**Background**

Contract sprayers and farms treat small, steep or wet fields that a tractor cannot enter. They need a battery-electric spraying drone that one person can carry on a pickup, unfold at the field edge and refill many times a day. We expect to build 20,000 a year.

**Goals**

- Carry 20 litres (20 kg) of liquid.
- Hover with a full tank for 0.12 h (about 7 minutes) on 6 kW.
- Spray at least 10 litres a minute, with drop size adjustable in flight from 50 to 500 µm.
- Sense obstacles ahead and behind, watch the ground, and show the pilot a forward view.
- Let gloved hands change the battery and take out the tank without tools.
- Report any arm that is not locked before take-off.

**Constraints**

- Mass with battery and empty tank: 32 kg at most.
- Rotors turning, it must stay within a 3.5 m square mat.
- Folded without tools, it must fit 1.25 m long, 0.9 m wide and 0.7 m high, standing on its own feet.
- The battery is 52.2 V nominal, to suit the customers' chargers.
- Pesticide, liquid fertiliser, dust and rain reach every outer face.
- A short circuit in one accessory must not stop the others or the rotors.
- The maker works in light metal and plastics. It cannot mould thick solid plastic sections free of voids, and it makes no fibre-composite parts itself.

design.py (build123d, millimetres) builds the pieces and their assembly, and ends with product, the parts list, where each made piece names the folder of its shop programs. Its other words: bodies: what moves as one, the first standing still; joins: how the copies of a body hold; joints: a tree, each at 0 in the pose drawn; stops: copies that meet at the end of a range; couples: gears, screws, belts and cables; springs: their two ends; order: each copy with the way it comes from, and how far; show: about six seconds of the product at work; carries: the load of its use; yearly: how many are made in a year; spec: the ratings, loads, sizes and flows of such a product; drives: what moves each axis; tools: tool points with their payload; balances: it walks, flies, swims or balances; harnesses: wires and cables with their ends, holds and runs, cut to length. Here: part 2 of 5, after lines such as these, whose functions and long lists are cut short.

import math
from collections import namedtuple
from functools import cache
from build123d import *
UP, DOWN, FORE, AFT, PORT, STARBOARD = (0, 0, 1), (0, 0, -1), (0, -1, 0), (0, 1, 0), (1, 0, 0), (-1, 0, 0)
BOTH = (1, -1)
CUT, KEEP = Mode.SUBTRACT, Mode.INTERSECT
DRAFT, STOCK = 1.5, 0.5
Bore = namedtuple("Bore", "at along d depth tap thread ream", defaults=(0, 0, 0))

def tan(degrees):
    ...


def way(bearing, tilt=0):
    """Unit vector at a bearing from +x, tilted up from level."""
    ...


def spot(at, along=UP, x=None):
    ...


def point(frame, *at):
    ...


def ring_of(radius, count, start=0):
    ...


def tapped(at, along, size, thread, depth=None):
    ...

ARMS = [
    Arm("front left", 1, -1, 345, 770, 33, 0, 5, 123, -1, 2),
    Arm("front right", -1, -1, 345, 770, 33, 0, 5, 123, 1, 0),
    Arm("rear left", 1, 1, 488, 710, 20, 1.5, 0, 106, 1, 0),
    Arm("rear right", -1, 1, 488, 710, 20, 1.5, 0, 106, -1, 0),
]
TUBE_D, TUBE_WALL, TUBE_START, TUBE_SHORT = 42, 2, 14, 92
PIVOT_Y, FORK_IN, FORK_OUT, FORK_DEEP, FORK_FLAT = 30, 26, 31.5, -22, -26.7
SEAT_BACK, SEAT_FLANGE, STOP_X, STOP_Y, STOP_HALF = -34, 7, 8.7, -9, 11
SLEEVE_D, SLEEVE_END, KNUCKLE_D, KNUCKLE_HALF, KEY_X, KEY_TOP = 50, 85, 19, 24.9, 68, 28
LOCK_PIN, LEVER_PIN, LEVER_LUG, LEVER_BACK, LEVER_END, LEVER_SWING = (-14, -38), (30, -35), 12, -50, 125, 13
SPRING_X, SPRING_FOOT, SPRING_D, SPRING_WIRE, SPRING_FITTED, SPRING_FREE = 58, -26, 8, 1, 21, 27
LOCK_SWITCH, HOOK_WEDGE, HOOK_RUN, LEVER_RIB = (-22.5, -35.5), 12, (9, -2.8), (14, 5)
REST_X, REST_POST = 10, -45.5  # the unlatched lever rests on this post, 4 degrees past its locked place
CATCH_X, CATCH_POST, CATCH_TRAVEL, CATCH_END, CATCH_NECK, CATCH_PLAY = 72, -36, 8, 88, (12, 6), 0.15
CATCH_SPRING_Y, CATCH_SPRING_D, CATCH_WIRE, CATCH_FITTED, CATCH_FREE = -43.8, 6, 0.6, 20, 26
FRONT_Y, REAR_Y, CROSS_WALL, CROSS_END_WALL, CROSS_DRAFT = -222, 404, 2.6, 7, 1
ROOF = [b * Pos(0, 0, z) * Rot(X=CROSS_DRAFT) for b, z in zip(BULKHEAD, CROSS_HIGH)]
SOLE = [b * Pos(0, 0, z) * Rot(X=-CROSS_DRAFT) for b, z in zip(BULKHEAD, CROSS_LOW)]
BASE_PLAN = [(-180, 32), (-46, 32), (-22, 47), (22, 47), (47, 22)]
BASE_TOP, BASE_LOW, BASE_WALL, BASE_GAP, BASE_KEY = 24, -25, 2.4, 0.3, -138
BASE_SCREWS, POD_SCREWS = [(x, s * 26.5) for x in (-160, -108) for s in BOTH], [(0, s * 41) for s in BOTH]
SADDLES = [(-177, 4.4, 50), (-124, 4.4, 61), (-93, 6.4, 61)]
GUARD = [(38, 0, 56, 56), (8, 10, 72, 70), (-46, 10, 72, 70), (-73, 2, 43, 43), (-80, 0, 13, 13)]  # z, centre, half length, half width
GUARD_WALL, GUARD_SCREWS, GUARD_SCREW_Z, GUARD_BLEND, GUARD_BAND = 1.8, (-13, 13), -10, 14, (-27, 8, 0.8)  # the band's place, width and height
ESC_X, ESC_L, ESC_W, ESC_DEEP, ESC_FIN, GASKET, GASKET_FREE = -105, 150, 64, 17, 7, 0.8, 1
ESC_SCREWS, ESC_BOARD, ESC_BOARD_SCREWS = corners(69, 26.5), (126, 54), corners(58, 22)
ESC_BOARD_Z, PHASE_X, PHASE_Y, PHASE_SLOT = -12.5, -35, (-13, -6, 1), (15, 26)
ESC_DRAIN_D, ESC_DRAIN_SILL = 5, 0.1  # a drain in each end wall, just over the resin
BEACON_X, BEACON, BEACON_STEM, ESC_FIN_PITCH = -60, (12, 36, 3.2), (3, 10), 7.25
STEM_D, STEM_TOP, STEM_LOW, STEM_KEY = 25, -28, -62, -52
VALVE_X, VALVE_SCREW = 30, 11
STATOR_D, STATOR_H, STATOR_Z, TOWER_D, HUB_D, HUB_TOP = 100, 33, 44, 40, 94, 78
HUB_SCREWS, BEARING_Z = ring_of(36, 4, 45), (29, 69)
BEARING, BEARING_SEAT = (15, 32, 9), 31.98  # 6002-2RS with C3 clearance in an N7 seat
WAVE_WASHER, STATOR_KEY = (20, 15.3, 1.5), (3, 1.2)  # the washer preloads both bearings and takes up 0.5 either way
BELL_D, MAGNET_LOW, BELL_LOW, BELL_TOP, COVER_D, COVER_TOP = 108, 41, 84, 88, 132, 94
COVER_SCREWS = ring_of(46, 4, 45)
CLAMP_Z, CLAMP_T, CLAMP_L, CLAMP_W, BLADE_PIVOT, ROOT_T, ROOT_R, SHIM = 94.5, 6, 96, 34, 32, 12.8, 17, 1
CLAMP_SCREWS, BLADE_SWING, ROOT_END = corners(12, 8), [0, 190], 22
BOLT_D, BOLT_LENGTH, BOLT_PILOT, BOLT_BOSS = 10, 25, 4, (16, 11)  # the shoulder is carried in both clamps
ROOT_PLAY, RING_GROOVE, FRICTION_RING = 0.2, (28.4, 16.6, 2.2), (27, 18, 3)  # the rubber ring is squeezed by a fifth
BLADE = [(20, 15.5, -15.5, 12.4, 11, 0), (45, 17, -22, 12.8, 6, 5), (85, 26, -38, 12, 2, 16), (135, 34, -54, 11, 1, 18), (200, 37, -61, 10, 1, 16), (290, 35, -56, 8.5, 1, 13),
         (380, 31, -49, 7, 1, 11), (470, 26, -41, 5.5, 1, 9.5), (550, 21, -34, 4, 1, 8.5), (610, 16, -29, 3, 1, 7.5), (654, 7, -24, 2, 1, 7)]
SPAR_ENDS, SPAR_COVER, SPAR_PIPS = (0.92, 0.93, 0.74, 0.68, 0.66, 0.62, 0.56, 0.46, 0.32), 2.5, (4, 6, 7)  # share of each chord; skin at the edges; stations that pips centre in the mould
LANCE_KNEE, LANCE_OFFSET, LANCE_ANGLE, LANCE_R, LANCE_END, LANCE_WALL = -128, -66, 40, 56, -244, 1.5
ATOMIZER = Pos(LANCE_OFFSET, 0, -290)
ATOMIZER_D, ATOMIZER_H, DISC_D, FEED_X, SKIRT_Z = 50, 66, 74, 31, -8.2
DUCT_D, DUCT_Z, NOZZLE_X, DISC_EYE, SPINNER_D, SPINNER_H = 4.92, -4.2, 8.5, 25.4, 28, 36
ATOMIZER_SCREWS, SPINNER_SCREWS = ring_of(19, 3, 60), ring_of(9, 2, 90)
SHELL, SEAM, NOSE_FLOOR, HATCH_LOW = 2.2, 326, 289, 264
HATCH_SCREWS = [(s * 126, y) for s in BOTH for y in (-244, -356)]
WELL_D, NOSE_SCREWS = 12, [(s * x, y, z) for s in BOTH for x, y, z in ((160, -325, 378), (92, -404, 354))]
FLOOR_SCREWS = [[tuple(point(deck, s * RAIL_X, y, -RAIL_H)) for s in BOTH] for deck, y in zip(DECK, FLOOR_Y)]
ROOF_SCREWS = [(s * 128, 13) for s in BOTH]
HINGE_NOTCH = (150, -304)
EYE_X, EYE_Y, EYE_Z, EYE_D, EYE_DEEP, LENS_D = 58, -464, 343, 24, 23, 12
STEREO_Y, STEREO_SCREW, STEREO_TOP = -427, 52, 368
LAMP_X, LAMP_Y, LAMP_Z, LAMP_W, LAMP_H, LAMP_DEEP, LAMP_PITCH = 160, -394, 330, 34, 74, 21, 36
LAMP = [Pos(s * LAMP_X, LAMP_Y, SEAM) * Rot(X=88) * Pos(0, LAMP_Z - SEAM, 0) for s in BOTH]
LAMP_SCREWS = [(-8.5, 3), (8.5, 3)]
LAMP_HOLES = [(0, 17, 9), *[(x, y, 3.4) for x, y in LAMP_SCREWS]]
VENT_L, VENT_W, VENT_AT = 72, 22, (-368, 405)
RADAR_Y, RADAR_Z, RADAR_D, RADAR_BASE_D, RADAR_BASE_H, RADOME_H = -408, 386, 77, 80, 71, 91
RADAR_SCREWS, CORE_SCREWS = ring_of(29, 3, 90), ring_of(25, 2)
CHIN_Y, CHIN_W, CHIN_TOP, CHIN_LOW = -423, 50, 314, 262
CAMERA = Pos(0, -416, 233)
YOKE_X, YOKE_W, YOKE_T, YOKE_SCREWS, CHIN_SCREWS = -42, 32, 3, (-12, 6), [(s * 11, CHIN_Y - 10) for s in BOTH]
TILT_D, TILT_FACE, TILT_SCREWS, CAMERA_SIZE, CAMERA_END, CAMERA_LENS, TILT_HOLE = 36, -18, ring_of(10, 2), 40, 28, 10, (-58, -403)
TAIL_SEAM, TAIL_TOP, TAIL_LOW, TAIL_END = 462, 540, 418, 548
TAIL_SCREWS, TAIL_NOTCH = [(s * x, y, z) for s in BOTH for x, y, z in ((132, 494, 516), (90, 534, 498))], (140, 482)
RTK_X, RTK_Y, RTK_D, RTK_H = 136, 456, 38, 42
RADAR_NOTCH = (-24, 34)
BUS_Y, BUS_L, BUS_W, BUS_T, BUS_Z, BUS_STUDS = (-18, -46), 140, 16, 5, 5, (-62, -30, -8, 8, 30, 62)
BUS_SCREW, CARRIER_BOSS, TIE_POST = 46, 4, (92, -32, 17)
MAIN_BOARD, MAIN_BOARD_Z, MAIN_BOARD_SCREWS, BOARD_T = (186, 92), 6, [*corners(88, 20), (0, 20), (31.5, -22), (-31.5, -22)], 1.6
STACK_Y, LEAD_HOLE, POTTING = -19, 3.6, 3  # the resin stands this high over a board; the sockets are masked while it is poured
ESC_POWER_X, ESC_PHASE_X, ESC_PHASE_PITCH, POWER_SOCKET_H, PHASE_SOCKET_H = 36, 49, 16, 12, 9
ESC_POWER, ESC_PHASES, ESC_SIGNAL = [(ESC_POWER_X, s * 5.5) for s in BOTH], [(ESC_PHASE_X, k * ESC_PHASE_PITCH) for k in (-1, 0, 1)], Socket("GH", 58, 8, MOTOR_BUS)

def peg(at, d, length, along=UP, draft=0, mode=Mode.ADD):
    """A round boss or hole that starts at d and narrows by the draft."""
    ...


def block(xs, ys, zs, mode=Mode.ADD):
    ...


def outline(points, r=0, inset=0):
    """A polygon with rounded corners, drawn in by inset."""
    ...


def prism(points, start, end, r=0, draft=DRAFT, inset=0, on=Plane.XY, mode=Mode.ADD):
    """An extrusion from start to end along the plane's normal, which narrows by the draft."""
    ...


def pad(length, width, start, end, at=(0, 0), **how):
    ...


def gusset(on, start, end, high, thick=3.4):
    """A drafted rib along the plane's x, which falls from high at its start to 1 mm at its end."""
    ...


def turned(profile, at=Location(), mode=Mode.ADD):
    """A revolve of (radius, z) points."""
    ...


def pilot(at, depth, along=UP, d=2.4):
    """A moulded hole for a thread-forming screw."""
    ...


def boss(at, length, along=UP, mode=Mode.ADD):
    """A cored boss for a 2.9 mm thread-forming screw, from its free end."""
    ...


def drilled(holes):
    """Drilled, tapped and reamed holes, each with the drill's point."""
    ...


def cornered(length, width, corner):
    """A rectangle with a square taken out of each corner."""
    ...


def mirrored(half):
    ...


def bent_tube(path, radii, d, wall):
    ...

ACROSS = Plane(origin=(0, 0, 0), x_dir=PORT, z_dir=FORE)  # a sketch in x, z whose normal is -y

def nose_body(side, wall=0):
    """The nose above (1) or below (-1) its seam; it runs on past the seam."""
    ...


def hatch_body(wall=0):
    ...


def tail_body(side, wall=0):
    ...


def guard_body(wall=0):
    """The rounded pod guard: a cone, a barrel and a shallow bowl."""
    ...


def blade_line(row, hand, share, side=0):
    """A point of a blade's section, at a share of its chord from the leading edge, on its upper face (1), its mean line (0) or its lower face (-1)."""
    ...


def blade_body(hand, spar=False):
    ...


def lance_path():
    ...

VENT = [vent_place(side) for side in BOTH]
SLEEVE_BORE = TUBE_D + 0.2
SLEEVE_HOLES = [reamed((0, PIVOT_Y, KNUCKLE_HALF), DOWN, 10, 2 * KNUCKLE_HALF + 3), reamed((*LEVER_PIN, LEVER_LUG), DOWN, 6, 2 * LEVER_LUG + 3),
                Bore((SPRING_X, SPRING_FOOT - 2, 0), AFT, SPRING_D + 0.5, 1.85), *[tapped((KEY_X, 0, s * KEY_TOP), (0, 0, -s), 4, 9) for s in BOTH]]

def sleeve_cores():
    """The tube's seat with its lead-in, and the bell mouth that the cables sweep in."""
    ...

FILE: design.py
def make_root_sleeve(cast=False):
    with BuildPart() as piece:
        turned([(0, -3), (23.6, -2), (SLEEVE_D / 2, 7), (SLEEVE_D / 2, 56), (23.6, SLEEVE_END - 1), (0, SLEEVE_END)], Rot(Y=90) * Rot(Z=90))
        for s in BOTH:
            out = (0, 0, s)
            peg((0, PIVOT_Y, 0), KNUCKLE_D, KNUCKLE_HALF, out, DRAFT)
            prism([(2, 32), (42, 5), (45.5, 10.5), (5.5, 37.5)], 0, s * 24, r=1.5)
            prism([(-4, 24), (STOP_X, 3), (STOP_X + 6, 5), (2.5, 26.5)], 0, s * 24.5, r=1.2)
            pad(7.4, 15, 0, s * (FORK_OUT - 0.5), (STOP_X + 2.5, STOP_Y), r=2)  # open stop
            pad(4.6, 14, 0, s * 5, (CATCH_X, CATCH_POST + 7), r=1)  # the safety catch stands on this post
            pad(4.6, 23, 0, s * 5, (REST_X, REST_POST + 11.5), r=1)  # keeps the lever's spring pressed while the arm is folded
            gusset(Plane((0, -5, s * 21)), STOP_X + 3, 36, s * 9, 6)
            peg((*LEVER_PIN, 0), 13, LEVER_LUG, out, DRAFT)
            pad(7, 14, 0, s * (LEVER_LUG - 1), (LEVER_PIN[0], -26), r=1)
            pad(14, 9, 0, s * 7, (SPRING_X, SPRING_FOOT + 2.5), r=2)
            peg((KEY_X, 0, s * 20), 11, KEY_TOP - 20, out, 4)
        add(sleeve_cores(), mode=CUT)
        for s in BOTH:
            peg((0, PIVOT_Y, 0), 8.7, KNUCKLE_HALF, (0, 0, s), -1, CUT)
            peg((*LEVER_PIN, 0), 4.6, LEVER_LUG, (0, 0, s), -DRAFT, CUT)
        if not cast:
            peg((TUBE_START, 0, 0), SLEEVE_BORE, SLEEVE_END, PORT, mode=CUT)
            for s in BOTH:
                block((0, STOP_X), (STOP_Y - STOP_HALF, STOP_Y + STOP_HALF), (s * (FORK_IN - 0.5), s * 40), CUT)
            drilled(SLEEVE_HOLES)
    return piece.part


LEVER_HOLES = [Bore((*LEVER_PIN, 17), DOWN, 5.9, 37, ream=6.1)]
HOOK_CUT = [Vector(LOCK_PIN) + way(90 + HOOK_WEDGE) * run for run in HOOK_RUN]  # middle of the milled slot; the pin has 2.8 to go as the faces wear
LEVER_FLOOR, NECK_MIDDLE = LEVER_BACK + 3, CATCH_X + 2


def make_lock_lever(cast=False):
    """A channel whose cheeks hook the lock pin with a self-locking wedge that takes up the play; pressing the handle toward the tube lifts them off."""
    (pin, level), seat = LOCK_PIN, CATCH_END + CATCH_FITTED
    wedge = [(pin - (4 - STOCK) / way(HOOK_WEDGE).X - y * tan(HOOK_WEDGE), level + y) for y in (5, -4)]
    cheek = [(-32, LEVER_BACK - 3), (-31.6, -43), (pin - 10, -33), *wedge, (pin - 0.8, level - 6.2), (pin + 2.6, level - 6.2), (pin + 5, level - 4),
             (pin + 5.5, -34), (14, -33), (24, -28.5), (37, -28.5), (60, -37), (LEVER_END - 0.2, -42.5), (LEVER_END, LEVER_BACK - 3)]
    with BuildPart() as piece:
        prism(mirrored([(-31, 17.2), (48, 17.2), (84, 12), (LEVER_END - 1, 12)]), -LEVER_BACK, 26, r=4, on=ACROSS)
        prism(cheek, -20, 20, r=1.5, draft=0, mode=KEEP)
        for s in BOTH:
            pad(46, 5, -LEVER_BACK, LEVER_RIB[1] - LEVER_BACK, (-5, s * LEVER_RIB[0]), r=2, draft=3, on=ACROSS)  # ribs behind the hooks
        prism(mirrored([(-40, 10.6), (4, 10.6), (16, LEVER_LUG + 0.1), (47, LEVER_LUG + 0.1), (83, 9), (LEVER_END - 5, 9)]), -LEVER_FLOOR, 20, r=2, draft=-1, on=ACROSS, mode=CUT)
        peg((SPRING_X, LEVER_FLOOR, 0), SPRING_D - 2 * SPRING_WIRE - 0.4, 3, AFT, 8)
        prism(mirrored([(seat - 0.15, 3.2), (seat - 9, 3.2), (seat - 9, 5.6), (seat + 2.6, 5.6)]), -LEVER_FLOOR, -LEVER_FLOOR - 5.5, on=ACROSS)  # pocket of the catch's spring
        pad(CATCH_NECK[0] + CATCH_TRAVEL, CATCH_NECK[1] + 0.4, -LEVER_BACK, -LEVER_FLOOR, (NECK_MIDDLE + CATCH_TRAVEL / 2, 0), r=1, draft=-2, on=ACROSS, mode=CUT)
        if not cast:
            with BuildSketch():
                SlotArc(Edge.make_line(*HOOK_CUT), 8)
            extrude(amount=20, both=True, mode=CUT)
            drilled(LEVER_HOLES)
    return piece.part


def make_safety_catch():
    """It slides in the lever. Its foot stands over the sleeve's post and blocks the handle until a thumb has pushed it outward."""
    back, face = -LEVER_FLOOR - CATCH_PLAY, CATCH_PLAY - LEVER_BACK
    with BuildPart() as piece:
        pad(22, 17, back, back - 2, (CATCH_END - 11, 0), r=1.5, draft=0, on=ACROSS)
        pad(*CATCH_NECK, back, face, (NECK_MIDDLE, 0), r=1.5, draft=0.6, on=ACROSS)
        peg((CATCH_X, 2 - back, 0), 6.6, back + CATCH_POST - 3, AFT, 1)
        pad(2.4, 8, back - 2, back - 6.2, (CATCH_END - 1.2, 0), draft=0.6, on=ACROSS)
        block((CATCH_END - 1, CATCH_END + 9), (CATCH_SPRING_Y - 1.5, CATCH_SPRING_Y + 1.5), (-1.5, 1.5))  # guides the spring
        pilot((CATCH_X, -face, 0), 14, AFT)
        peg((CATCH_X + 5, -face, 0), 2.8, 3, AFT, mode=CUT)
    return piece.part


def make_catch_button():
    face = CATCH_PLAY - LEVER_BACK
    with BuildPart() as piece:
        pad(26, 14, face, face + 2, (CATCH_X + 5, 0), r=3, draft=3, on=ACROSS)
        for x in (-5, 5, 9, 13):
            pad(1.6, 10, face + 2, face + 4.5, (CATCH_X + x, 0), draft=3, on=ACROSS)
        peg((CATCH_X + 5, -face, 0), 2.5, 2, AFT, 2)
        peg((CATCH_X, -face, 0), 3.2, 2, FORE, mode=CUT)
    return piece.part


def make_catch_spring():
    return sleeve(CATCH_SPRING_D, CATCH_SPRING_D - 2 * CATCH_WIRE, CATCH_FITTED)


def make_lever_spring():
    return sleeve(SPRING_D, SPRING_D - 2 * SPRING_WIRE, SPRING_FITTED)


def sleeve(outside, inside, length):
    with BuildPart() as piece:
        peg((0, 0, 0), outside, length)
        peg((0, 0, 0), inside, length, mode=CUT)
    return piece.part


def arm_tube(arm):
    with BuildPart() as piece:
        with BuildSketch(Plane.YZ.offset(TUBE_START)):
            Circle(TUBE_D / 2)
            Circle(TUBE_D / 2 - TUBE_WALL, mode=CUT)
        extrude(amount=arm.length - TUBE_SHORT - TUBE_START)
        peg((KEY_X, 0, -TUBE_D), 4.2, 2 * TUBE_D, mode=CUT)
        for s in BOTH:
            peg((arm.length + BASE_KEY, 0, 0), 6, TUBE_D, way(-90, s * (90 - arm.cant)), mode=CUT)
    return piece.part


BUNG_X, BUNG_T, BUNG_HOLES = -130, 8, ((-5, 0, 10), (9, 6, 8))  # y, z and diameter for the harness and the hose


def make_cable_bung():
    """It grips the harness in the tube's outer end; a slit lets each strand in from the side."""
    with BuildPart() as piece:
        with BuildSketch():
            Circle(TUBE_D / 2 - TUBE_WALL + 0.3)
            for x, y, d in BUNG_HOLES:
                with Locations((x, y)):
                    Circle(d / 2, mode=CUT)
                    Rectangle(20, 1.5, math.degrees(math.atan2(y, x)), (Align.MIN, Align.CENTER), CUT)
        extrude(amount=BUNG_T)
    return piece.part


def make_front_arm_tube():
    return arm_tube(ARMS[0])


def make_rear_arm_tube():
    return arm_tube(ARMS[2])


# ======== Motor pod


def base_half(side):
    """One of the two ribbed trays that clamp the tube: above (1) or below (-1) its axis."""
    rim, far = side * BASE_GAP, BASE_TOP if side > 0 else BASE_LOW
    floor = side * TUBE_D / 2 + side * (0.6 if side > 0 else 1.6)
    with BuildPart() as half:
        prism(mirrored(BASE_PLAN), rim, far, r=7)
        chamfer(half.edges().group_by(Axis.Z)[-1 if side > 0 else 0], 1.5 if side > 0 else 0.5)
        prism(mirrored(BASE_PLAN), rim, floor, r=7, inset=BASE_WALL, mode=CUT)
        for x, *size in SADDLES:
            pad(*size, floor, rim, (x, 0))
        for x, y in (*BASE_SCREWS, *POD_SCREWS):
            peg((x, y, floor), 9.6, abs(floor - (rim if x else -BASE_GAP)), (0, 0, -side), DRAFT)
            pad(9, 3.6, floor, rim, (x, y + math.copysign(2.9, y)))
        turned([(0, -190), (TUBE_D / 2, -190), (TUBE_D / 2, -TUBE_SHORT), (18, -TUBE_SHORT + 0.2), (18, -80), (0, -80)], spot((0, 0, 0), PORT, (0, 0, -side)), CUT)
    return half.part


BASE_HOLES = [tapped((x, y, -BASE_GAP), UP, 4, 12.4) for x, y in POD_SCREWS]


def make_motor_base(cast=False):
    with BuildPart() as piece:
        add(base_half(1))
        peg((BASE_KEY, 0, BASE_TOP - 1), 5.9, 4, DOWN, 2)  # keys the tube
        with Locations(*BASE_SCREWS):
            peg((0, 0, BASE_TOP), 4.3, BASE_TOP, DOWN, -1, CUT)
        with Locations(*HUB_SCREWS):
            peg((0, 0, BASE_TOP), 5.4, 3, DOWN, -2, CUT)
        pad(*PHASE_SLOT, BASE_TOP, BASE_TOP - 3, (PHASE_X, PHASE_Y[1]), r=4, draft=-3, mode=CUT)
        if not cast:
            drilled(BASE_HOLES)
    return piece.part


GUARD_SEAT = 47 + (GUARD_SCREW_Z + 5 + BASE_GAP) * tan(DRAFT)
CLAMP_HOLES = [Bore((0, 0, STEM_LOW), UP, STEM_D + 0.2, STEM_TOP - STEM_LOW - 0.06), tapped((0, 16.5, STEM_KEY), FORE, 4, 6),
               *[tapped((x, y, 0), DOWN, 4, 13) for x, y in BASE_SCREWS], *[tapped((ESC_X + x, y, BASE_LOW), UP, 3, 8) for x, y in ESC_SCREWS],
               *[tapped((x, s * GUARD_SEAT, GUARD_SCREW_Z), (0, -s, 0), 4, 7.5) for x in GUARD_SCREWS for s in BOTH]]
ESC_WINDOW = (-62, 46, 40)


def make_base_clamp(cast=False):
    """The lower tray: it is also the controller's lid, and its socket takes a lance or an antenna."""
    with BuildPart() as piece:
        add(base_half(-1))
        peg((0, 0, BASE_LOW), 33.8, BASE_LOW - STEM_LOW, DOWN, 1)
        for bearing in (60, 120, 240, 300):
            gusset(Plane.XY.offset(BASE_LOW).rotated((0, 0, bearing)), 14, 42, -22)
        for x, y in ESC_SCREWS:
            peg((ESC_X + x, y, BASE_LOW + 1), 8.4, 5.5, draft=3)
        for x in GUARD_SCREWS:
            for s in BOTH:
                pad(10, 5.4, BASE_LOW + 1, -3, (x, s * 43.3), r=1.5)
        turned([(0, STEM_LOW), (12.1, STEM_LOW), (11.3, STEM_TOP - 0.4), (10, STEM_TOP - 0.4), (9.8, BASE_LOW + 4), (0, BASE_LOW + 4)], mode=CUT)
        with Locations(*POD_SCREWS):
            peg((0, 0, BASE_LOW), 4.3, -BASE_LOW, draft=-1, mode=CUT)
        pad(*ESC_WINDOW[1:], BASE_LOW, BASE_LOW + 3, (ESC_WINDOW[0], 0), r=4, draft=-3, mode=CUT)
        for y, d in ((0, 11), (VALVE_SCREW, 3.4), (-VALVE_SCREW, 3.4)):
            peg((VALVE_X, y, BASE_LOW), d, 3, draft=-3, mode=CUT)
        if not cast:
            drilled(CLAMP_HOLES)
    return piece.part


ESC_DRAIN_Z = ESC_BOARD_Z + BOARD_T + POTTING + ESC_DRAIN_SILL + ESC_DRAIN_D / 2
ESC_HOLES = [tapped((x, y, ESC_BOARD_Z), DOWN, 2.5, 5) for x, y in ESC_BOARD_SCREWS]
ESC_HOLES += [Bore((s * ESC_L / 2, 0, ESC_DRAIN_Z), (-s, 0, 0), ESC_DRAIN_D, 5) for s in BOTH]


def make_controller_housing(cast=False):
    with BuildPart() as piece:
        pad(ESC_L, ESC_W, 0, -ESC_DEEP, r=6)
        with Locations((ESC_FIN_PITCH / 2, 0)), GridLocations(ESC_FIN_PITCH, 0, 16, 1):
            pad(2.6, ESC_W - 3, -ESC_DEEP, -ESC_DEEP - ESC_FIN, draft=3)
        prism(cornered(ESC_L - 4.4, ESC_W - 4.4, 7.6), 0, -ESC_DEEP + 2, r=3, mode=CUT)
        with Locations(*ESC_SCREWS):
            peg((0, 0, -ESC_DEEP), 3.3, ESC_DEEP, draft=-1, mode=CUT)
        with Locations(*ESC_BOARD_SCREWS):
            peg((0, 0, -ESC_DEEP + 1), 6.2, ESC_DEEP + ESC_BOARD_Z - 1, draft=3)
            peg((0, 0, -ESC_DEEP), 6.6, ESC_FIN - 1, DOWN, 3)
        pad(*BEACON_STEM, -ESC_DEEP, 2 - ESC_DEEP, (BEACON_X, 0), r=1, draft=-2, inset=-0.1, mode=CUT)
        if not cast:
            drilled(ESC_HOLES)
    return piece.part


def make_beacon_lens():
    """The arm's navigation light: its stem ends in the clear resin, under the controller's LED. z = 0 under the housing."""
    with BuildPart() as piece:
        pad(*BEACON[:2], 0, -BEACON[2], r=5.5, draft=8)
        fillet(piece.edges().group_by(Axis.Z)[0], 2)
        pad(*BEACON_STEM, 0, ESC_DEEP + ESC_BOARD_Z - 1.5, r=1, draft=0.6)
    return piece.part


def frame_gasket(length, width, r, screws):
    with BuildPart() as piece:
        with BuildSketch():
            RectangleRounded(length, width, r)
            add(Face(outline([(x, y) for i, j in ((1, 1), (-1, 1), (-1, -1), (1, -1)) for x, y in
                              [(i * (length / 2 - 4), j * (width / 2 - 15)), (i * (length / 2 - 15), j * (width / 2 - 4))][::i * j]], 2)), mode=CUT)
            with Locations(*screws):
                Circle(1.7, mode=CUT)
        extrude(amount=GASKET_FREE)
    return piece.part


def make_controller_gasket():
    return frame_gasket(ESC_L, ESC_W, 6, ESC_SCREWS)


def make_thermal_pad():
    with BuildPart() as piece:
        block((-52, ESC_POWER_X - 6), (-24, 24), (0, ESC_DEEP - 2 + ESC_BOARD_Z))
    return piece.part


def bare_board(size, screws, hole, leads=()):
    with BuildPart() as piece:
        with BuildSketch():
            RectangleRounded(*size, 3)
            with Locations(*screws):
                Circle(hole / 2, mode=CUT)
        extrude(amount=BOARD_T)
        for at in leads:
            peg(at, LEAD_HOLE, BOARD_T, mode=CUT)
    return piece.part


def make_controller_board():
    return bare_board(ESC_BOARD, ESC_BOARD_SCREWS, 2.7, ESC_POWER + ESC_PHASES)


def make_power_socket():
    """XT90; z = 0 on the controller board."""
    with BuildPart() as piece:
        pad(10, 21, 0, POWER_SOCKET_H, (ESC_POWER_X, 0), r=1.5, draft=0)
        with Locations(*ESC_POWER):
            peg((0, 0, 0), LEAD_HOLE - 0.1, BOARD_T + 0.8, DOWN)
    return piece.part


def make_phase_socket():
    """For a 5 mm bullet plug."""
    with BuildPart() as piece:
        peg((0, 0, 0), 6.5, PHASE_SOCKET_H)
        peg((0, 0, 0), LEAD_HOLE - 0.1, BOARD_T + 0.8, DOWN)
        peg((0, 0, 1), 5, PHASE_SOCKET_H, mode=CUT)
    return piece.part


def make_controller_potting():
    top = ESC_BOARD_Z + BOARD_T
    with BuildPart() as piece:
        pad(ESC_L - 4, ESC_W - 4, 1 - ESC_DEEP, top + POTTING, r=3, draft=0)
        add([make_controller_housing(cast=True), Pos(0, 0, 2 - ESC_DEEP) * make_thermal_pad(), Pos(BEACON_X, 0, -ESC_DEEP) * make_beacon_lens()], mode=CUT)
        add(Pos(0, 0, ESC_BOARD_Z) * make_controller_board(), mode=CUT)
        add([Pos(0, 0, top) * make_power_socket(), *[Pos(x, y, top) * make_phase_socket() for x, y in ESC_PHASES]], mode=CUT)
        with Locations(*ESC_BOARD_SCREWS):
            peg((0, 0, ESC_BOARD_Z), 4.6, ESC_DEEP, mode=CUT)
    return piece.solids().sort_by(SortBy.VOLUME)[-1]


def guard_wells(side, wall):
    with BuildPart() as wells:
        for x in GUARD_SCREWS:
            peg((x, side * (GUARD_SEAT + wall), GUARD_SCREW_Z), 12.2 - 2 * wall, 30, (0, side, 0), -DRAFT)
    return wells.part


def guard_ways(side):
    with BuildPart() as ways:
        pad(70, 77.5, 0, -side * 33, (-62, -13), r=2, on=ACROSS)  # round the arm and the controller
        peg((0, 0, -90), STEM_D + 0.6, 20)
        peg((VALVE_X, 0, -90), 11, 25)  # hose or drain
    return ways.part


def pod_guard(side):
    with BuildPart() as room:
        add(guard_body(GUARD_WALL))
        add(guard_wells(side, 0), mode=CUT)
        peg((0, 0, GUARD[0][0] - 1), 2 * GUARD[0][2] - 5, 3)
    with BuildPart() as piece:
        pad(GUARD_BAND[1] + 2, 110, 0, -side * 90, (GUARD_BAND[0], GUARD[0][0] - 57), draft=1, on=ACROSS)
        add(guard_body(-GUARD_BAND[2]), mode=KEEP)
        add(guard_body())
        add(room.part, mode=CUT)
        add(guard_wells(side, GUARD_WALL), mode=CUT)
        for x in GUARD_SCREWS:
            peg((x, 0, GUARD_SCREW_Z), 4.5, 60, (0, side, 0), mode=CUT)
        add(guard_ways(side), mode=CUT)
        split(bisect_by=Plane(origin=(0, side * 0.15, 0), z_dir=(0, side, 0)))
    return piece.part


def make_left_pod_guard():
    return pod_guard(1)


def make_right_pod_guard():
    return pod_guard(-1)


# ======== Motor

HUB_HOLES = [tapped((x, y, BASE_TOP), UP, 5, 12) for x, y in HUB_SCREWS]
HUB_WAIST = 28


def make_stator_hub(cast=False):
    low, high, seat = BEARING_Z[0] + BEARING[2], BEARING_Z[1], BEARING_SEAT / 2
    foot, top = BASE_TOP - STOCK, HUB_TOP + STOCK
    tower = [(TOWER_D / 2 + 0.9, STATOR_Z + STOCK), (TOWER_D / 2 + 0.3, top), (seat - 0.3, top), (seat - 0.7, high + STOCK), (HUB_WAIST / 2 + 0.6, high + STOCK),
             (HUB_WAIST / 2, low - STOCK), (seat - 0.8, low - STOCK), (seat - 0.3, foot)]
    with BuildPart() as piece:
        turned([(HUB_D / 2, foot), (HUB_D / 2 - 0.2, BASE_TOP + 3.5), (24, BASE_TOP + 3.5), (22, BASE_TOP + 5.5), (21.6, STATOR_Z + STOCK), *tower])
        for k, (x, y) in enumerate(HUB_SCREWS):
            peg((x, y, BASE_TOP + 1), 11, 9, draft=3)
            pad(14, 3.6, BASE_TOP + 1, BASE_TOP + 9, (26, 0), draft=3, on=Plane.XY.rotated((0, 0, 45 + 90 * k)))
        pad(*PHASE_SLOT, foot, BASE_TOP + 4, (PHASE_X, PHASE_Y[1]), r=4, draft=-3, mode=CUT)
        pad(6, STATOR_KEY[0] + 0.2, STATOR_Z - 1, top, (TOWER_D / 2 - STATOR_KEY[1] + 2.9, 0), draft=-0.8, mode=CUT)  # keyway: it brings the stator's leads over the slot
        if not cast:
            block((-HUB_D, HUB_D), (-HUB_D, HUB_D), (BASE_TOP, HUB_TOP), KEEP)
            turned([(TOWER_D / 2, STATOR_Z), (25, STATOR_Z), (25, HUB_TOP), (TOWER_D / 2 - 0.5, HUB_TOP), (TOWER_D / 2, HUB_TOP - 0.5)], mode=CUT)
            for floor, mouth, lead in ((low, BASE_TOP, 0.5), (high, HUB_TOP, -0.5)):
                turned([(0, floor), (seat, floor), (seat, mouth + lead), (seat + 0.5, mouth), (0, mouth)], mode=CUT)
            drilled(HUB_HOLES)
    return piece.part


SHAFT_END, SHAFT_HEAD, CIRCLIP_GROOVE = BEARING_Z[0] - 3.5, (18, 2.5), (14.3, 1.1)  # DIN 471
SHAFT_D, BELL_BORE, SHAFT_GROOVES = 14.98, 15.02, (BEARING_Z[0], CLAMP_Z)  # ground to f6, it slides into its bearings; the bell is bonded on; the upper groove lets the wheel run out


def make_motor_shaft():
    r, top = SHAFT_D / 2, CLAMP_Z + SHAFT_HEAD[1]
    with BuildPart() as piece:
        turned([(0, SHAFT_END), (r - 0.5, SHAFT_END), (r, SHAFT_END + 0.5), (r, CLAMP_Z), (SHAFT_HEAD[0] / 2, CLAMP_Z), (SHAFT_HEAD[0] / 2, top), (0, top)])
        for z in SHAFT_GROOVES:
            add(Pos(0, 0, z - CIRCLIP_GROOVE[1]) * sleeve(SHAFT_HEAD[0], *CIRCLIP_GROOVE), mode=CUT)
    return piece.part


BELL_SPIGOT, BELL_SPIGOT_LOW, BELL_FOOT, LEAD_IN = 103.9, BELL_LOW - 5, HUB_TOP + WAVE_WASHER[2], 0.5
BELL_HOLES = [*[tapped((x, y, CLAMP_Z), DOWN, 4, 13) for x, y in CLAMP_SCREWS], *[tapped((x, y, BELL_TOP), DOWN, 3, 5.5) for x, y in COVER_SCREWS]]


def make_rotor_bell(cast=False):
    stock, spigot = STOCK * cast, BELL_SPIGOT / 2
    with BuildPart() as piece:
        turned([(BELL_BORE / 2 - stock * 0.6, BELL_FOOT - stock), (10.6, BELL_FOOT - stock), (11, BELL_LOW), (49, BELL_LOW), (49.4, BELL_SPIGOT_LOW), (spigot + stock * 0.6, BELL_SPIGOT_LOW), (spigot + stock, BELL_LOW),
                (BELL_D / 2, BELL_LOW), (BELL_D / 2 - 0.2, BELL_TOP), (13, BELL_TOP), (12.4, CLAMP_Z), (BELL_BORE / 2 - stock * 1.5, CLAMP_Z)])
        with Locations(*CLAMP_SCREWS):
            peg((0, 0, BELL_TOP - 1), 9, CLAMP_Z - BELL_TOP + 1, draft=3)
        with Locations(*ring_of(BLADE_PIVOT, 8)):
            peg((0, 0, BELL_LOW), 18, BELL_TOP - BELL_LOW, draft=-3, mode=CUT)  # cooling windows; two take the blade clamp's bosses
        if not cast:
            peg((0, 0, BELL_FOOT), BELL_BORE + 2 * LEAD_IN, 2 * LEAD_IN, draft=45, mode=CUT)
            turned([(spigot - LEAD_IN, BELL_SPIGOT_LOW), (spigot + LEAD_IN, BELL_SPIGOT_LOW), (spigot + LEAD_IN, BELL_SPIGOT_LOW + 2 * LEAD_IN)], mode=CUT)
            drilled(BELL_HOLES)
    return piece.part


def make_cooling_cover():
    """A radial fan on top of the bell."""
    under = COVER_TOP - 1.8
    with BuildPart() as piece:
        peg((0, 0, under), COVER_D, COVER_TOP - under, draft=3)
        with PolarLocations(COVER_D / 2 - 12.6, 24):
            pad(24, 1.4, under, BELL_TOP + 0.2)
        with Locations(*COVER_SCREWS):
            peg((0, 0, under), 7, under - BELL_TOP, DOWN, DRAFT)
            peg((0, 0, BELL_TOP), 3.4, 7, mode=CUT)
        for y, d in ((0, 40), *[(s * BLADE_PIVOT, BOLT_BOSS[0] + 2) for s in BOTH]):
            peg((0, y, under), d, 3, draft=-3, mode=CUT)
    return piece.part


def make_stator():
    with BuildPart() as piece:
        with BuildSketch():
            Circle(STATOR_D / 2)
            with PolarLocations(STATOR_D / 2, 36):
                Rectangle(4, 2, mode=CUT)
            with PolarLocations(29, 6):
                Circle(5.5, mode=CUT)
            Circle(TOWER_D / 2 + 0.02, mode=CUT)
            with Locations((TOWER_D / 2, 0)):
                Rectangle(2 * STATOR_KEY[1], STATOR_KEY[0])
        extrude(amount=STATOR_H)
        turned([(37, -3), (39, -5), (45, -5), (47, -3), (47, STATOR_H + 3), (45, STATOR_H + 5), (39, STATOR_H + 5), (37, STATOR_H + 3)])  # windings
    return piece.part


def make_magnet_ring():
    with BuildPart() as piece:
        add(sleeve(BELL_D, 104, BELL_LOW - MAGNET_LOW))
        turned([(STATOR_D / 2 + 0.5, STATOR_Z - MAGNET_LOW), (52, STATOR_Z - MAGNET_LOW), (52, STATOR_Z + STATOR_H - MAGNET_LOW), (STATOR_D / 2 + 0.5, STATOR_Z + STATOR_H - MAGNET_LOW)])
    return piece.part


# ======== Propeller

UPPER_CLAMP_Z, BOLT_Z = CLAMP_Z + CLAMP_T + ROOT_T + ROOT_PLAY + 2 * SHIM, CLAMP_Z + CLAMP_T - BOLT_PILOT
UPPER_CLAMP_T = BOLT_Z + BOLT_LENGTH - UPPER_CLAMP_Z
LOWER_CLAMP_HOLES = [hole for s in BOTH for hole in (Bore((0, s * BLADE_PIVOT, CLAMP_T), DOWN, BOLT_D + 0.05, BOLT_PILOT - 0.2), tapped((0, s * BLADE_PIVOT, -BOLT_BOSS[1]), UP, 8, 16))]
UPPER_CLAMP_HOLES = [Bore((0, s * BLADE_PIVOT, UPPER_CLAMP_T), DOWN, BOLT_D - 0.2, UPPER_CLAMP_T + 3, ream=BOLT_D + 0.05) for s in BOTH]


def make_lower_blade_clamp(cast=False):
    with BuildPart() as piece:
        pad(CLAMP_W, CLAMP_L, 0, CLAMP_T, r=16, draft=3)
        with Locations(*CLAMP_SCREWS):
            peg((0, 0, CLAMP_T - 1), 9, ROOT_T + ROOT_PLAY + 2 * SHIM + 1, draft=DRAFT)
            peg((0, 0, 0), 4.3, UPPER_CLAMP_Z - CLAMP_Z, draft=-1, mode=CUT)
        for s in BOTH:
            peg((0, s * BLADE_PIVOT, 0), *BOLT_BOSS, DOWN, 2)
            peg((0, s * BLADE_PIVOT, -BOLT_BOSS[1]), 5.4, CLAMP_T + BOLT_BOSS[1], draft=-DRAFT, mode=CUT)
        peg((0, 0, 0), SHAFT_HEAD[0] + 0.2, CLAMP_T, draft=-3, mode=CUT)
        if not cast:
            drilled(LOWER_CLAMP_HOLES)
    return piece.part


def make_upper_blade_clamp(cast=False):
    with BuildPart() as piece:
        pad(CLAMP_W, CLAMP_L, 0, UPPER_CLAMP_T, r=16, draft=3)
        chamfer(piece.edges().group_by(Axis.Z)[-1], 0.8)
        with Locations(*CLAMP_SCREWS):
            peg((0, 0, 0), 4.3, UPPER_CLAMP_T, draft=-2, mode=CUT)
        pad(12, 34, 0, UPPER_CLAMP_T, r=5, draft=-3, mode=CUT)
        if not cast:
            drilled(UPPER_CLAMP_HOLES)
    return piece.part


def blade(hand, spar=False):
    """The whole blade, or only its spar."""
    root = mirrored([(-ROOT_R, 7), (-7, ROOT_R), (ROOT_END + spar, ROOT_R)])
    with BuildPart() as piece:
        for s in BOTH:
            prism(root, 0, s * ROOT_T / (6 if spar else 2), r=5, draft=1, inset=SPAR_COVER * spar)
        add(blade_body(hand, spar))
        add(Pos(0, 0, ROOT_T / 2 - RING_GROOVE[2]) * sleeve(*RING_GROOVE), mode=CUT)
        peg((0, 0, -ROOT_T), BOLT_D + 0.2, 2 * ROOT_T, mode=CUT)
    return piece.part


def spar_pips(hand, mode=Mode.ADD):
    for k in SPAR_PIPS:
        for s in BOTH:
            peg(blade_line(BLADE[k], hand, 0.25), 2.5, 6, (0, 0, s), 2, mode)


def blade_spar(hand):
    with BuildPart() as piece:
        spar_pips(hand)
        add(blade_body(hand), mode=KEEP)
        add(blade(hand, spar=True))
    return piece.part


def blade_skin(hand):
    with BuildPart() as piece:
        add(blade(hand))
        add(blade(hand, spar=True), mode=CUT)
        spar_pips(hand, CUT)
    return piece.part


def make_friction_ring():
    return sleeve(*FRICTION_RING)


def make_anticlockwise_blade():
    return blade_skin(1)


def make_clockwise_blade():
    return blade_skin(-1)


def make_anticlockwise_spar():
    return blade_spar(1)


def make_clockwise_spar():
    return blade_spar(-1)


# ======== Lance and atomizer

ATOMIZER_KEY = ATOMIZER_H - 10
ATOMIZER_ROOF = LANCE_END - ATOMIZER.position.Z
LANCE_HOLES = [Bore((0, STEM_D / 2, STEM_KEY), FORE, 4.2, 4), Bore(point(ATOMIZER, 0, STEM_D / 2, ATOMIZER_KEY), FORE, 2.3, 4)]
ATOMIZER_HOLES = [Bore((0, 15.5, ATOMIZER_KEY), FORE, 3.2, 5), *[tapped((x, y, 0), UP, 3, 9) for x, y in ATOMIZER_SCREWS]]


def make_lance():
    with BuildPart() as piece:
        bent_tube(*lance_path(), STEM_D, LANCE_WALL)
        drilled(LANCE_HOLES)
    return piece.part


def make_atomizer_housing(cast=False):
    """The motor's heat sink: a collar under its roof bears on the motor through a thermal pad, and the rotor's wash cools its wall and the lance."""
    r, roof, collar = ATOMIZER_D / 2, ATOMIZER_ROOF, SPINNER_H + GASKET
    with BuildPart() as piece:
        with PolarLocations(22, len(ATOMIZER_SCREWS), 60):
            pad(13, 7.6, roof, 0, r=2.5, draft=1)
        turned([(0, 0), (r - 1, 0), (r - 2, roof - 3.5), (r - 4.5, roof - 1), (0, roof - 1)], mode=KEEP)
        turned([(r, 0), (r - 1, roof - 3), (r - 4, roof), (15.7, roof), (15.2, ATOMIZER_H), (STEM_D / 2 + 0.4, ATOMIZER_H), (STEM_D / 2 + 0.05, roof), (9.4, roof), (9, collar),
                (SPINNER_D / 2 - 0.5, collar), (SPINNER_D / 2, roof - 2.6), (r - 5, roof - 2.6), (r - 3.2, roof - 4.4), (r - 2, 0)])
        if not cast:
            drilled(ATOMIZER_HOLES)
    return piece.part


def make_atomizer_pad():
    return sleeve(SPINNER_D, 18, GASKET_FREE)


def feed_duct(beyond=0):
    mouth = DISC_D / 2 + 1
    with BuildPart() as duct:
        peg((mouth + beyond, 0, DUCT_Z), DUCT_D + 2 * (beyond + 2.4) * tan(0.6), mouth + beyond - NOZZLE_X + 0.5, STARBOARD, 0.6)
    return duct.part


def make_atomizer_base():
    """A duct under the motor leads the liquid from the hose's barb to a nozzle beside the shaft, inside the upper disc's eye; a ball shuts its outer end."""
    r = DISC_D / 2 + 1
    with BuildPart() as piece:
        turned([(3.5, 0), (r - 1, 0), (r - 0.2, -0.8), (r, SKIRT_Z), (r - 2, SKIRT_Z), (r - 2.3, -2.5), (3.6, -2.5)])
        pad(r - NOZZLE_X + 1.6, 8.2, -2, SKIRT_Z, ((r + NOZZLE_X) / 2 - 1.4, 0), r=1, draft=1)
        peg((NOZZLE_X, 0, -2), 6.6, 8.2, DOWN, 1)
        peg((FEED_X, 0, 0), 7.2, 14, draft=1)
        add(feed_duct(), mode=CUT)
        peg((FEED_X, 0, DUCT_Z), 4.2, 20, draft=-0.6, mode=CUT)
        peg((NOZZLE_X, 0, DUCT_Z), 4, 8, DOWN, -0.6, CUT)
        with Locations(*ATOMIZER_SCREWS, *SPINNER_SCREWS):
            peg((0, 0, -3), 3.3, 4, mode=CUT)
    return piece.part


def make_duct_ball():
    with BuildPart() as piece:
        Sphere(2.5)
    return piece.part


def flatted(d, flat, start, end, mode):
    """A round with one flat, along z."""
    with BuildSketch(Plane.XY.offset(start)) as section:
        Circle(d / 2)
        with Locations((flat + d / 2, 0)):
            Rectangle(d, d, mode=CUT)
    extrude(section.sketch, end - start, mode=mode)


DISC_Z = (-9, -13, -16.5)  # the shaft's shoulder, the joint of the hubs, the underside
DISC_PLATE = -10.8  # underside of the upper disc


def make_upper_disc():
    """A shroud over the lower disc's vanes. Its three spokes lie below its eye, so that what they fling stays between the discs."""
    with BuildPart() as piece:
        turned([(DISC_EYE / 2, DISC_PLATE), (34.5, DISC_PLATE), (34.4, DISC_PLATE + 1.5), (DISC_EYE / 2 + 0.1, DISC_PLATE + 1.5)])
        turned([(0, DISC_Z[0]), (4.2, DISC_Z[0]), (4.3, DISC_PLATE), (4.2, DISC_Z[1]), (0, DISC_Z[1])])
        with PolarLocations(9.8, 3):
            pad(12.4, 2, DISC_PLATE, DISC_Z[1])
        flatted(5.1, 2.05, DISC_Z[1], DISC_Z[0], CUT)
    return piece.part

def make_lower_disc():
    top = DISC_Z[2] + 1.8
    with BuildPart() as piece:
        turned([(0, DISC_Z[1]), (5, DISC_Z[1]), (5.3, top), (DISC_D / 2 - 0.1, top), (DISC_D / 2, DISC_Z[2]), (0, DISC_Z[2])])
        with PolarLocations(DISC_D / 2 - 9.2, 30):
            pad(17, 1.2, top, DISC_PLATE - 0.3)
        flatted(5.1, 2.05, DISC_Z[2], DISC_Z[1], CUT)
    return piece.part


def make_atomizer_motor():
    with BuildPart() as piece:
        peg((0, 0, 0), SPINNER_D, SPINNER_H)
        peg((0, 0, 0), 5.06, 20, mode=CUT)
        with Locations(*SPINNER_SCREWS):
            peg((0, 0, 0), 3, 7, mode=CUT)
    return piece.part


def make_atomizer_shaft():
    with BuildPart() as piece:
        peg((0, 0, DISC_Z[0]), 5, 20 - DISC_Z[0])
        flatted(5, 2, DISC_Z[2] + 0.3, DISC_Z[0], Mode.ADD)
        peg((0, 0, DISC_Z[2]), 3, 9, mode=CUT)
    return piece.part


VALVE_FLOOR, VALVE_IN, VALVE_OUT = -TUBE_D / 2 - 1.6, (-24, 14, 27), -16


def make_spray_valve():
    with BuildPart() as piece:
        pad(22, 40, 0, 34, (-1, 0), r=4, draft=0)
        peg((0, -6, 34), 18, 7)
        peg(VALVE_IN, 6.4, 13, PORT)
        peg((0, 0, 0), 6.4, -VALVE_OUT, DOWN)
        peg(VALVE_IN, 4, 26, PORT, mode=CUT)
        peg((0, VALVE_IN[1], VALVE_IN[2]), 3.8, VALVE_IN[1], FORE, mode=CUT)
        peg((0, 0, VALVE_OUT), 4, VALVE_IN[2] - VALVE_OUT + 2, mode=CUT)
        for s in BOTH:
            peg((0, s * VALVE_SCREW, 0), 3, 7, mode=CUT)
    return piece.part


def make_link_antenna():
    with BuildPart() as piece:
        turned([(0, STEM_TOP), (STEM_D / 2, STEM_TOP), (STEM_D / 2, -79), (5, -82), (4, -100), (3.4, -169), (2, -171), (0, -171)])
        peg((0, STEM_D / 2, STEM_KEY), 4.2, 6, FORE, mode=CUT)
    return piece.part


# ======== Nose and tail


def well(at, along, wall, d=WELL_D, length=110):
    """A screw well that opens along a way from its foot; wall shrinks it from its outside to its inside."""
    peg(Vector(at) + Vector(along) * wall, d - 2 * wall, length, along, -1, CUT)


def roof_wells(end):
    return [point(ROOF[end], x, y, 0.1) for x, y in ROOF_SCREWS]


@cache
def cover_body(end, side, share):
    """A shell of the nose (0) or tail (1) with its screw wells: its outside (share 0), its room (1), or between them."""
    with BuildPart() as body:
        add((nose_body, tail_body)[end](side, share * SHELL))
        for at in roof_wells(end) if side > 0 else ():
            well(at, UP, (1 - share) * SHELL)
    return body.part


def cover_notches(end, side):
    """Round the crossbeam, the hinges, and the front load cell's cable or the battery's links."""
    seam, (x, y) = (SEAM, TAIL_SEAM)[end], (HINGE_NOTCH, TAIL_NOTCH)[end]
    face, inward = (FRONT_Y, REAR_Y)[end], BOTH[end]
    clear = point(ROOF[end], 0, 40, 0.3).Z if side > 0 else point(SOLE[end], 0, 40, -0.5).Z
    with BuildPart() as notches:
        pad(500, 100, clear, seam - side, (0, face + inward * 49.6), draft=-1)
        for s in BOTH:
            pad(100, abs(y - face) + 44, clear + 3 if side > 0 else clear - 20, seam - side, (s * (x + 50), (y + face) / 2 + inward * 22), r=4, draft=-1)
        if side > 0:
            pad((8, 56)[end], 18, point(ROOF[end], 0, 40, 13).Z, seam - side, (0, (-193, 393)[end]), draft=-1)
            for at in roof_wells(end):
                peg(at - Vector(UP), WELL_D + 4, 5, mode=CUT)
    return notches.part


def tower(x, y, z, wall=0):
    r = WELL_D / 2 - wall
    return Solid.make_cone(r, r + 110 * tan(1), 110, Plane(origin=(x, y, z - wall), z_dir=DOWN))


def cover(end, side, bosses=()):
    """The wall of a shell. The lower one's wells rise as towers to the upper one's bosses and to the rails."""
    seam, screws = (SEAM, TAIL_SEAM)[end], (NOSE_SCREWS, TAIL_SCREWS)[end]
    with BuildPart() as room:
        add(cover_body(end, side, 1))
        for at in (*bosses, *screws) if side > 0 else ():
            boss(at, 36, mode=CUT)
    with BuildPart() as shell:
        add(cover_body(end, side, 0))
        add(room.part, mode=CUT)
        split(bisect_by=Plane(origin=(0, 0, seam), z_dir=(0, 0, side)))
        add(cover_notches(end, side), mode=CUT)
        for at in roof_wells(end) if side > 0 else ():
            peg(at, 4.5, 4, mode=CUT)
        for x, y, z in screws + FLOOR_SCREWS[end] if side < 0 else ():
            add(tower(x, y, z) & (cover_body(end, side, 0) + Solid.make_cylinder(WELL_D, 80, Plane((x, y, seam - 1)))))
            add(tower(x, y, z, SHELL), mode=CUT)
            peg((x, y, z), 3.3, 3, DOWN, mode=CUT)
    return shell.part


def make_upper_nose_shell():
    with BuildPart() as piece:
        add(cover(0, 1, [(s * STEREO_SCREW, STEREO_Y, STEREO_TOP) for s in BOTH]))
        for x, y, d in [(0, 0, 18), *[(x, y, 3.4) for x, y in RADAR_SCREWS]]:
            peg((x, RADAR_Y + y, RADAR_Z - 3), d, 4, mode=CUT)
        for s, lamp, vent in zip(BOTH, LAMP, VENT):
            peg((s * EYE_X, EYE_Y + EYE_DEEP, EYE_Z), EYE_D + 1, 40, FORE, mode=CUT)
            for x, y, d in LAMP_HOLES:
                peg(point(lamp, x, y, -SHELL - 0.5), d, 4.5, FORE, mode=CUT)
            window = [point(vent, i * (VENT_L / 2 - 7), j * (VENT_W / 2 - 7), -1) for i, j in ((-1, -1), (1, -1), (1, 1), (-1, 1))]
            prism([(p.X, p.Y) for p in window], VENT_AT[1] - 26, VENT_AT[1] + 40, draft=0, mode=CUT)
    return piece.part


HATCH_OPENING = [(-116, -238), (-116, -356), (-96, -384), (96, -384), (116, -356), (116, -238)]


def make_lower_nose_shell():
    with BuildPart() as piece:
        add(cover(0, -1))
        prism(HATCH_OPENING, NOSE_FLOOR - 1, NOSE_FLOOR + 3, r=6, draft=0, mode=CUT)
        with Locations(*HATCH_SCREWS):
            peg((0, 0, NOSE_FLOOR + 1), 6.6, 9, draft=1)
            pilot((0, 0, NOSE_FLOOR + 10), 10, DOWN)
        with Locations(*CHIN_SCREWS):
            peg((0, 0, CHIN_TOP + 1), 6.6, 8, draft=1)
            pilot((0, 0, CHIN_TOP + 9), 9, DOWN)
        peg((*TILT_HOLE, NOSE_FLOOR - 1), 11, 8, mode=CUT)
    return piece.part


BELLY_EYES, BELLY_SEAT = Pos(0, -262, HATCH_LOW) * Rot(X=90), 9


@cache
def hatch_with_wells(share):
    with BuildPart() as body:
        add(hatch_body(share * SHELL))
        for x, y in HATCH_SCREWS:
            well((x, y, NOSE_FLOOR), DOWN, (1 - share) * SHELL, 11)
    return body.part


def make_belly_hatch():
    y = BELLY_EYES.position.Y
    with BuildPart() as piece:
        add(hatch_with_wells(0))
        add(hatch_with_wells(1), mode=CUT)
        split(bisect_by=Plane.XY.offset(NOSE_FLOOR), keep=Keep.BOTTOM)
        for at in HATCH_SCREWS:
            peg((*at, NOSE_FLOOR), 3.3, 4, DOWN, mode=CUT)
        for s in BOTH:
            peg((s * EYE_X, y, HATCH_LOW), LENS_D + 0.6, 3, mode=CUT)
            peg((s * 40, y, HATCH_LOW + 1), 6.6, BELLY_SEAT - 1, draft=1)
            peg((s * 40, y, HATCH_LOW + 1.5), 2.3, BELLY_SEAT, mode=CUT)
        pad(16, 14, NOSE_FLOOR + 1, NOSE_FLOOR - 12, (-92, -230), draft=5, mode=CUT)  # way for the tank's cable
    return piece.part


def make_upper_tail_shell():
    with BuildPart() as piece:
        add(cover(1, 1))
        for s in BOTH:
            peg((s * RTK_X, RTK_Y, TAIL_TOP), 12.4, 3, DOWN, mode=CUT)
    return piece.part


def make_lower_tail_shell():
    with BuildPart() as piece:
        add(cover(1, -1))
        pad(12, 2 * RADAR_NOTCH[1] + 12, TAIL_LOW - 1, TAIL_LOW + 4, (RADAR_NOTCH[0], REAR_Y), r=5, draft=0, mode=CUT)
    return piece.part


def make_eye_bezel():
    """z = 0 on its face; it is glued on a lens barrel."""
    r, lens = EYE_D / 2, LENS_D / 2 + 0.05
    with BuildPart() as piece:
        turned([(lens, 0), (r - 1.2, 0), (r, -1.2), (r + 0.4, 0.2 - EYE_DEEP), (r - 1.4, 0.2 - EYE_DEEP), (r - 1.8, -2), (lens + 1.6, -2), (lens + 1.5, -7), (lens + 0.1, -7)])
    return piece.part


def make_vent_grille():
    with BuildPart() as piece:
        pad(VENT_L, VENT_W, 0, 2.2, r=4, draft=8)
        with GridLocations(5.2, 0, 11, 1):
            pad(2.6, VENT_W - 8, 0, 2.2, draft=-3, mode=CUT)
    return piece.part


def make_lamp_housing():
    with BuildPart() as piece:
        pad(LAMP_W, LAMP_H, 0, LAMP_DEEP, r=8, draft=3)
        fillet(piece.edges().group_by(Axis.Z)[-1], 2.5)
        pad(LAMP_W, LAMP_H, 0, LAMP_DEEP - 2, r=8, draft=3, inset=2, mode=CUT)
        for s in BOTH:
            peg((0, s * LAMP_PITCH / 2, LAMP_DEEP - 2), 19.4, 3, draft=-3, mode=CUT)
        with Locations(*LAMP_SCREWS):
            boss((0, 0, 2), LAMP_DEEP - 3)
    return piece.part


def make_lamp_module():
    """Two LEDs behind lenses, on an aluminium plate that closes the housing."""
    with BuildPart() as piece:
        pad(LAMP_W, LAMP_H, 0, 2, r=8, draft=0, inset=2.3)
        for s in BOTH:
            turned([(0, 2), (6, 2), (9.5, 14), (9.5, LAMP_DEEP - 1), (6, LAMP_DEEP + 0.3), (0, LAMP_DEEP + 1)], Pos(0, s * LAMP_PITCH / 2, 0))
        with Locations(*LAMP_SCREWS):
            peg((0, 0, 0), 3.3, 2, mode=CUT)
    return piece.part


def make_front_stereo_camera():
    """Origin between the lenses' faces."""
    back = STEREO_Y - EYE_Y
    with BuildPart() as piece:
        block((-66, 66), (back - 13, back - 5), (-9, 9))
        block((-44, 44), (back - 7, back - 5), (0, STEREO_TOP - EYE_Z))
        block((-56, 56), (back - 5, back + 5), (STEREO_TOP - EYE_Z - 2, STEREO_TOP - EYE_Z))
        for s in BOTH:
            peg((s * EYE_X, 0.5, 0), LENS_D, back - 13, AFT)
            peg((s * STEREO_SCREW, back, 0), 3.3, 30, mode=CUT)
    return piece.part


def make_belly_stereo_camera():
    with BuildPart() as piece:
        block((-68, 68), (BELLY_SEAT, BELLY_SEAT + 3), (-9, 9))
        block((-30, 30), (BELLY_SEAT, BELLY_SEAT + 10), (-9, 9))
        for s in BOTH:
            peg((s * EYE_X, 0.5, 0), LENS_D, BELLY_SEAT + 8, AFT)
            peg((s * 40, 0, 0), 3.3, 20, AFT, mode=CUT)
    return piece.part


RADAR_HOLES = [tapped((x, y, 0), UP, 3, 9) for x, y in (*RADAR_SCREWS, *CORE_SCREWS)]
CORE_SEAT, RADAR_FLOOR = 8, 2.2
RADAR_GASKET = (36, 20, 8)  # between the floor and the core's flange, round the cable's hole


def make_radar_base(cast=False):
    r, top, lip = RADAR_BASE_D / 2, RADAR_BASE_H, RADAR_D / 2 + 0.1
    with BuildPart() as piece:
        turned([(9, 0), (r - 1.6, 0), (r, top), (lip + 0.1, top), (lip, top - 3), (r - 3.2, top - 3), (r - 4.2, 3.4), (r - 5.4, RADAR_FLOOR), (9.1, RADAR_FLOOR)])
        for x, y in (*RADAR_SCREWS, *CORE_SCREWS):
            peg((x, y, 1), 7.4, CORE_SEAT - 1 - (y != 0 and abs(y) > 1), draft=3)
        if not cast:
            drilled(RADAR_HOLES)
    return piece.part


def make_radar_gasket():
    return sleeve(*RADAR_GASKET)


def make_radome():
    r, top = RADAR_D / 2, RADOME_H + 3
    with BuildPart() as piece:
        peg((0, 0, 0), RADAR_D, top, draft=0.8)
        fillet(piece.edges().group_by(Axis.Z)[-1], 6)
        with BuildPart(mode=CUT) as room:
            peg((0, 0, 0), 2 * r - 3.6, top - 1.8, draft=0.8)
            fillet(room.edges().group_by(Axis.Z)[-1], 4.2)
    return piece.part


def make_radar_core():
    with BuildPart() as piece:
        peg((0, 0, 0), 62, 2)
        peg((0, 0, 2), 40, 50)
        peg((0, 0, 0), 14, CORE_SEAT - 2, DOWN)  # socket
        block((-7, 7), (-30, 30), (52, 144))
        with Locations(*CORE_SCREWS):
            peg((0, 0, 0), 3.4, 2, mode=CUT)
    return piece.part


def make_rtk_antenna():
    with BuildPart() as piece:
        turned([(0, -12), (6, -12), (6, 0), (23, 0), (22.5, 4), (RTK_D / 2, 12), (RTK_D / 2 - 1.5, RTK_H), (0, RTK_H)])
        fillet(piece.edges().group_by(Axis.Z)[-1], 4)
    return piece.part


# ======== Pilot camera


def mount_body(share):
    with BuildPart() as body:
        pad(CHIN_W, CHIN_W, CHIN_TOP, CHIN_LOW + share * SHELL, (0, CHIN_Y), r=6, inset=share * SHELL)
        for x, y in CHIN_SCREWS:
            well((x, y, CHIN_TOP), DOWN, (1 - share) * SHELL, 11)
    return body.part


def make_gimbal_mount():
    with BuildPart() as piece:
        add(mount_body(0))
        add(mount_body(1), mode=CUT)
        with Locations(*CHIN_SCREWS):
            peg((0, 0, CHIN_TOP), 3.3, 3, DOWN, mode=CUT)
        for x in YOKE_SCREWS:
            peg((x, CAMERA.position.Y, CHIN_LOW + 1), 6.6, 8, draft=1)
            pilot((x, CAMERA.position.Y, CHIN_LOW + 9), 9, DOWN)
    return piece.part


YOKE_TOP = CHIN_LOW - CAMERA.position.Z
YOKE_HOLES = [Bore((YOKE_X, 0, 0), PORT, 9, 5), *[Bore((YOKE_X, y, z), PORT, 2.7, 5) for y, z in TILT_SCREWS], *[Bore((x, 0, YOKE_TOP), DOWN, 3.3, 5) for x in YOKE_SCREWS]]


def yoke_section():
    with BuildSketch() as section:
        add(Face(outline([(YOKE_X, -16), (YOKE_X + YOKE_T, -16), (YOKE_X + YOKE_T, YOKE_TOP - YOKE_T), (14, YOKE_TOP - YOKE_T), (14, YOKE_TOP), (YOKE_X, YOKE_TOP)], 1.2)))
    return section.sketch


def make_gimbal_yoke():
    with BuildPart() as piece:
        extrude(ACROSS * yoke_section(), YOKE_W / 2, both=True)
        drilled(YOKE_HOLES)
    return piece.part


def make_gimbal_stator():
    with BuildPart() as piece:
        peg((YOKE_X + YOKE_T, 0, 0), TILT_D, 9, PORT)
        peg((YOKE_X + YOKE_T, 0, 0), 12, 18, PORT)
        peg((YOKE_X, 0, 0), 8, 30, PORT, mode=CUT)
        for y, z in TILT_SCREWS:
            peg((YOKE_X + YOKE_T, y, z), 2.5, 6, PORT, mode=CUT)
    return piece.part


def make_gimbal_rotor():
    with BuildPart() as piece:
        peg((TILT_FACE, 0, 0), TILT_D, 11.7, STARBOARD)
        peg((TILT_FACE - 3, 0, 0), 12.06, 10, STARBOARD, mode=CUT)
        peg((TILT_FACE, 0, 0), 8, 4, STARBOARD, mode=CUT)
        for y, z in TILT_SCREWS:
            peg((TILT_FACE, y, z), 2.5, 7, STARBOARD, mode=CUT)
    return piece.part


def lens_slot():
    with BuildPart() as slot:
        prism(mirrored([(CAMERA_LENS - 10.2, 10.1), (CAMERA_END + 15, 11)]), 12, 25, r=9, draft=0, on=ACROSS)
    return slot.part


def make_camera_housing():
    with BuildPart() as piece:
        pad(CAMERA_SIZE, CAMERA_SIZE, CAMERA_END, TILT_FACE, r=11, draft=1, on=Plane.YZ)
        pad(CAMERA_SIZE, CAMERA_SIZE, CAMERA_END, TILT_FACE + 2, r=11, draft=1, inset=1.8, on=Plane.YZ, mode=CUT)
        add(lens_slot(), mode=CUT)
        for y, z, d in [(0, 0, 8), *[(y, z, 2.8) for y, z in TILT_SCREWS]]:
            peg((TILT_FACE, y, z), d, 3, PORT, mode=CUT)
    return piece.part


def make_camera_lid():
    with BuildPart() as piece:
        pad(CAMERA_SIZE, CAMERA_SIZE, CAMERA_END, CAMERA_END + 2.2, r=11, draft=20, on=Plane.YZ)
        pad(CAMERA_SIZE, CAMERA_SIZE, CAMERA_END, CAMERA_END - 3, r=11, draft=2, inset=1.9, on=Plane.YZ)
        pad(CAMERA_SIZE, CAMERA_SIZE, CAMERA_END, CAMERA_END - 3, r=11, draft=-2, inset=3.6, on=Plane.YZ, mode=CUT)
    return piece.part


def make_pilot_camera():
    with BuildPart() as piece:
        pad(CAMERA_SIZE, CAMERA_SIZE, CAMERA_END - 3, -5, r=11, draft=1, inset=1.9, on=Plane.YZ)
        peg((CAMERA_LENS, 0, 0), 20, 25, FORE)
        peg((CAMERA_LENS, -25, 0), 15, 2, AFT, 40, CUT)
    return piece.part


# ======== Power and electronics

BUS_HOLES = [*[tapped((x, 0, BUS_T), DOWN, 5, BUS_T + 2) for x in BUS_STUDS], *[Bore((s * BUS_SCREW, 0, BUS_T), DOWN, 3.3, BUS_T + 2) for s in BOTH]]


def make_bus_bar():
    with BuildPart() as piece:
        block((-BUS_L / 2, BUS_L / 2), (-BUS_W / 2, BUS_W / 2), (0, BUS_T))
        drilled(BUS_HOLES)
    return piece.part


FUSE_X, FUSE_D, FUSE_LEAD = 10.5, 9, 20
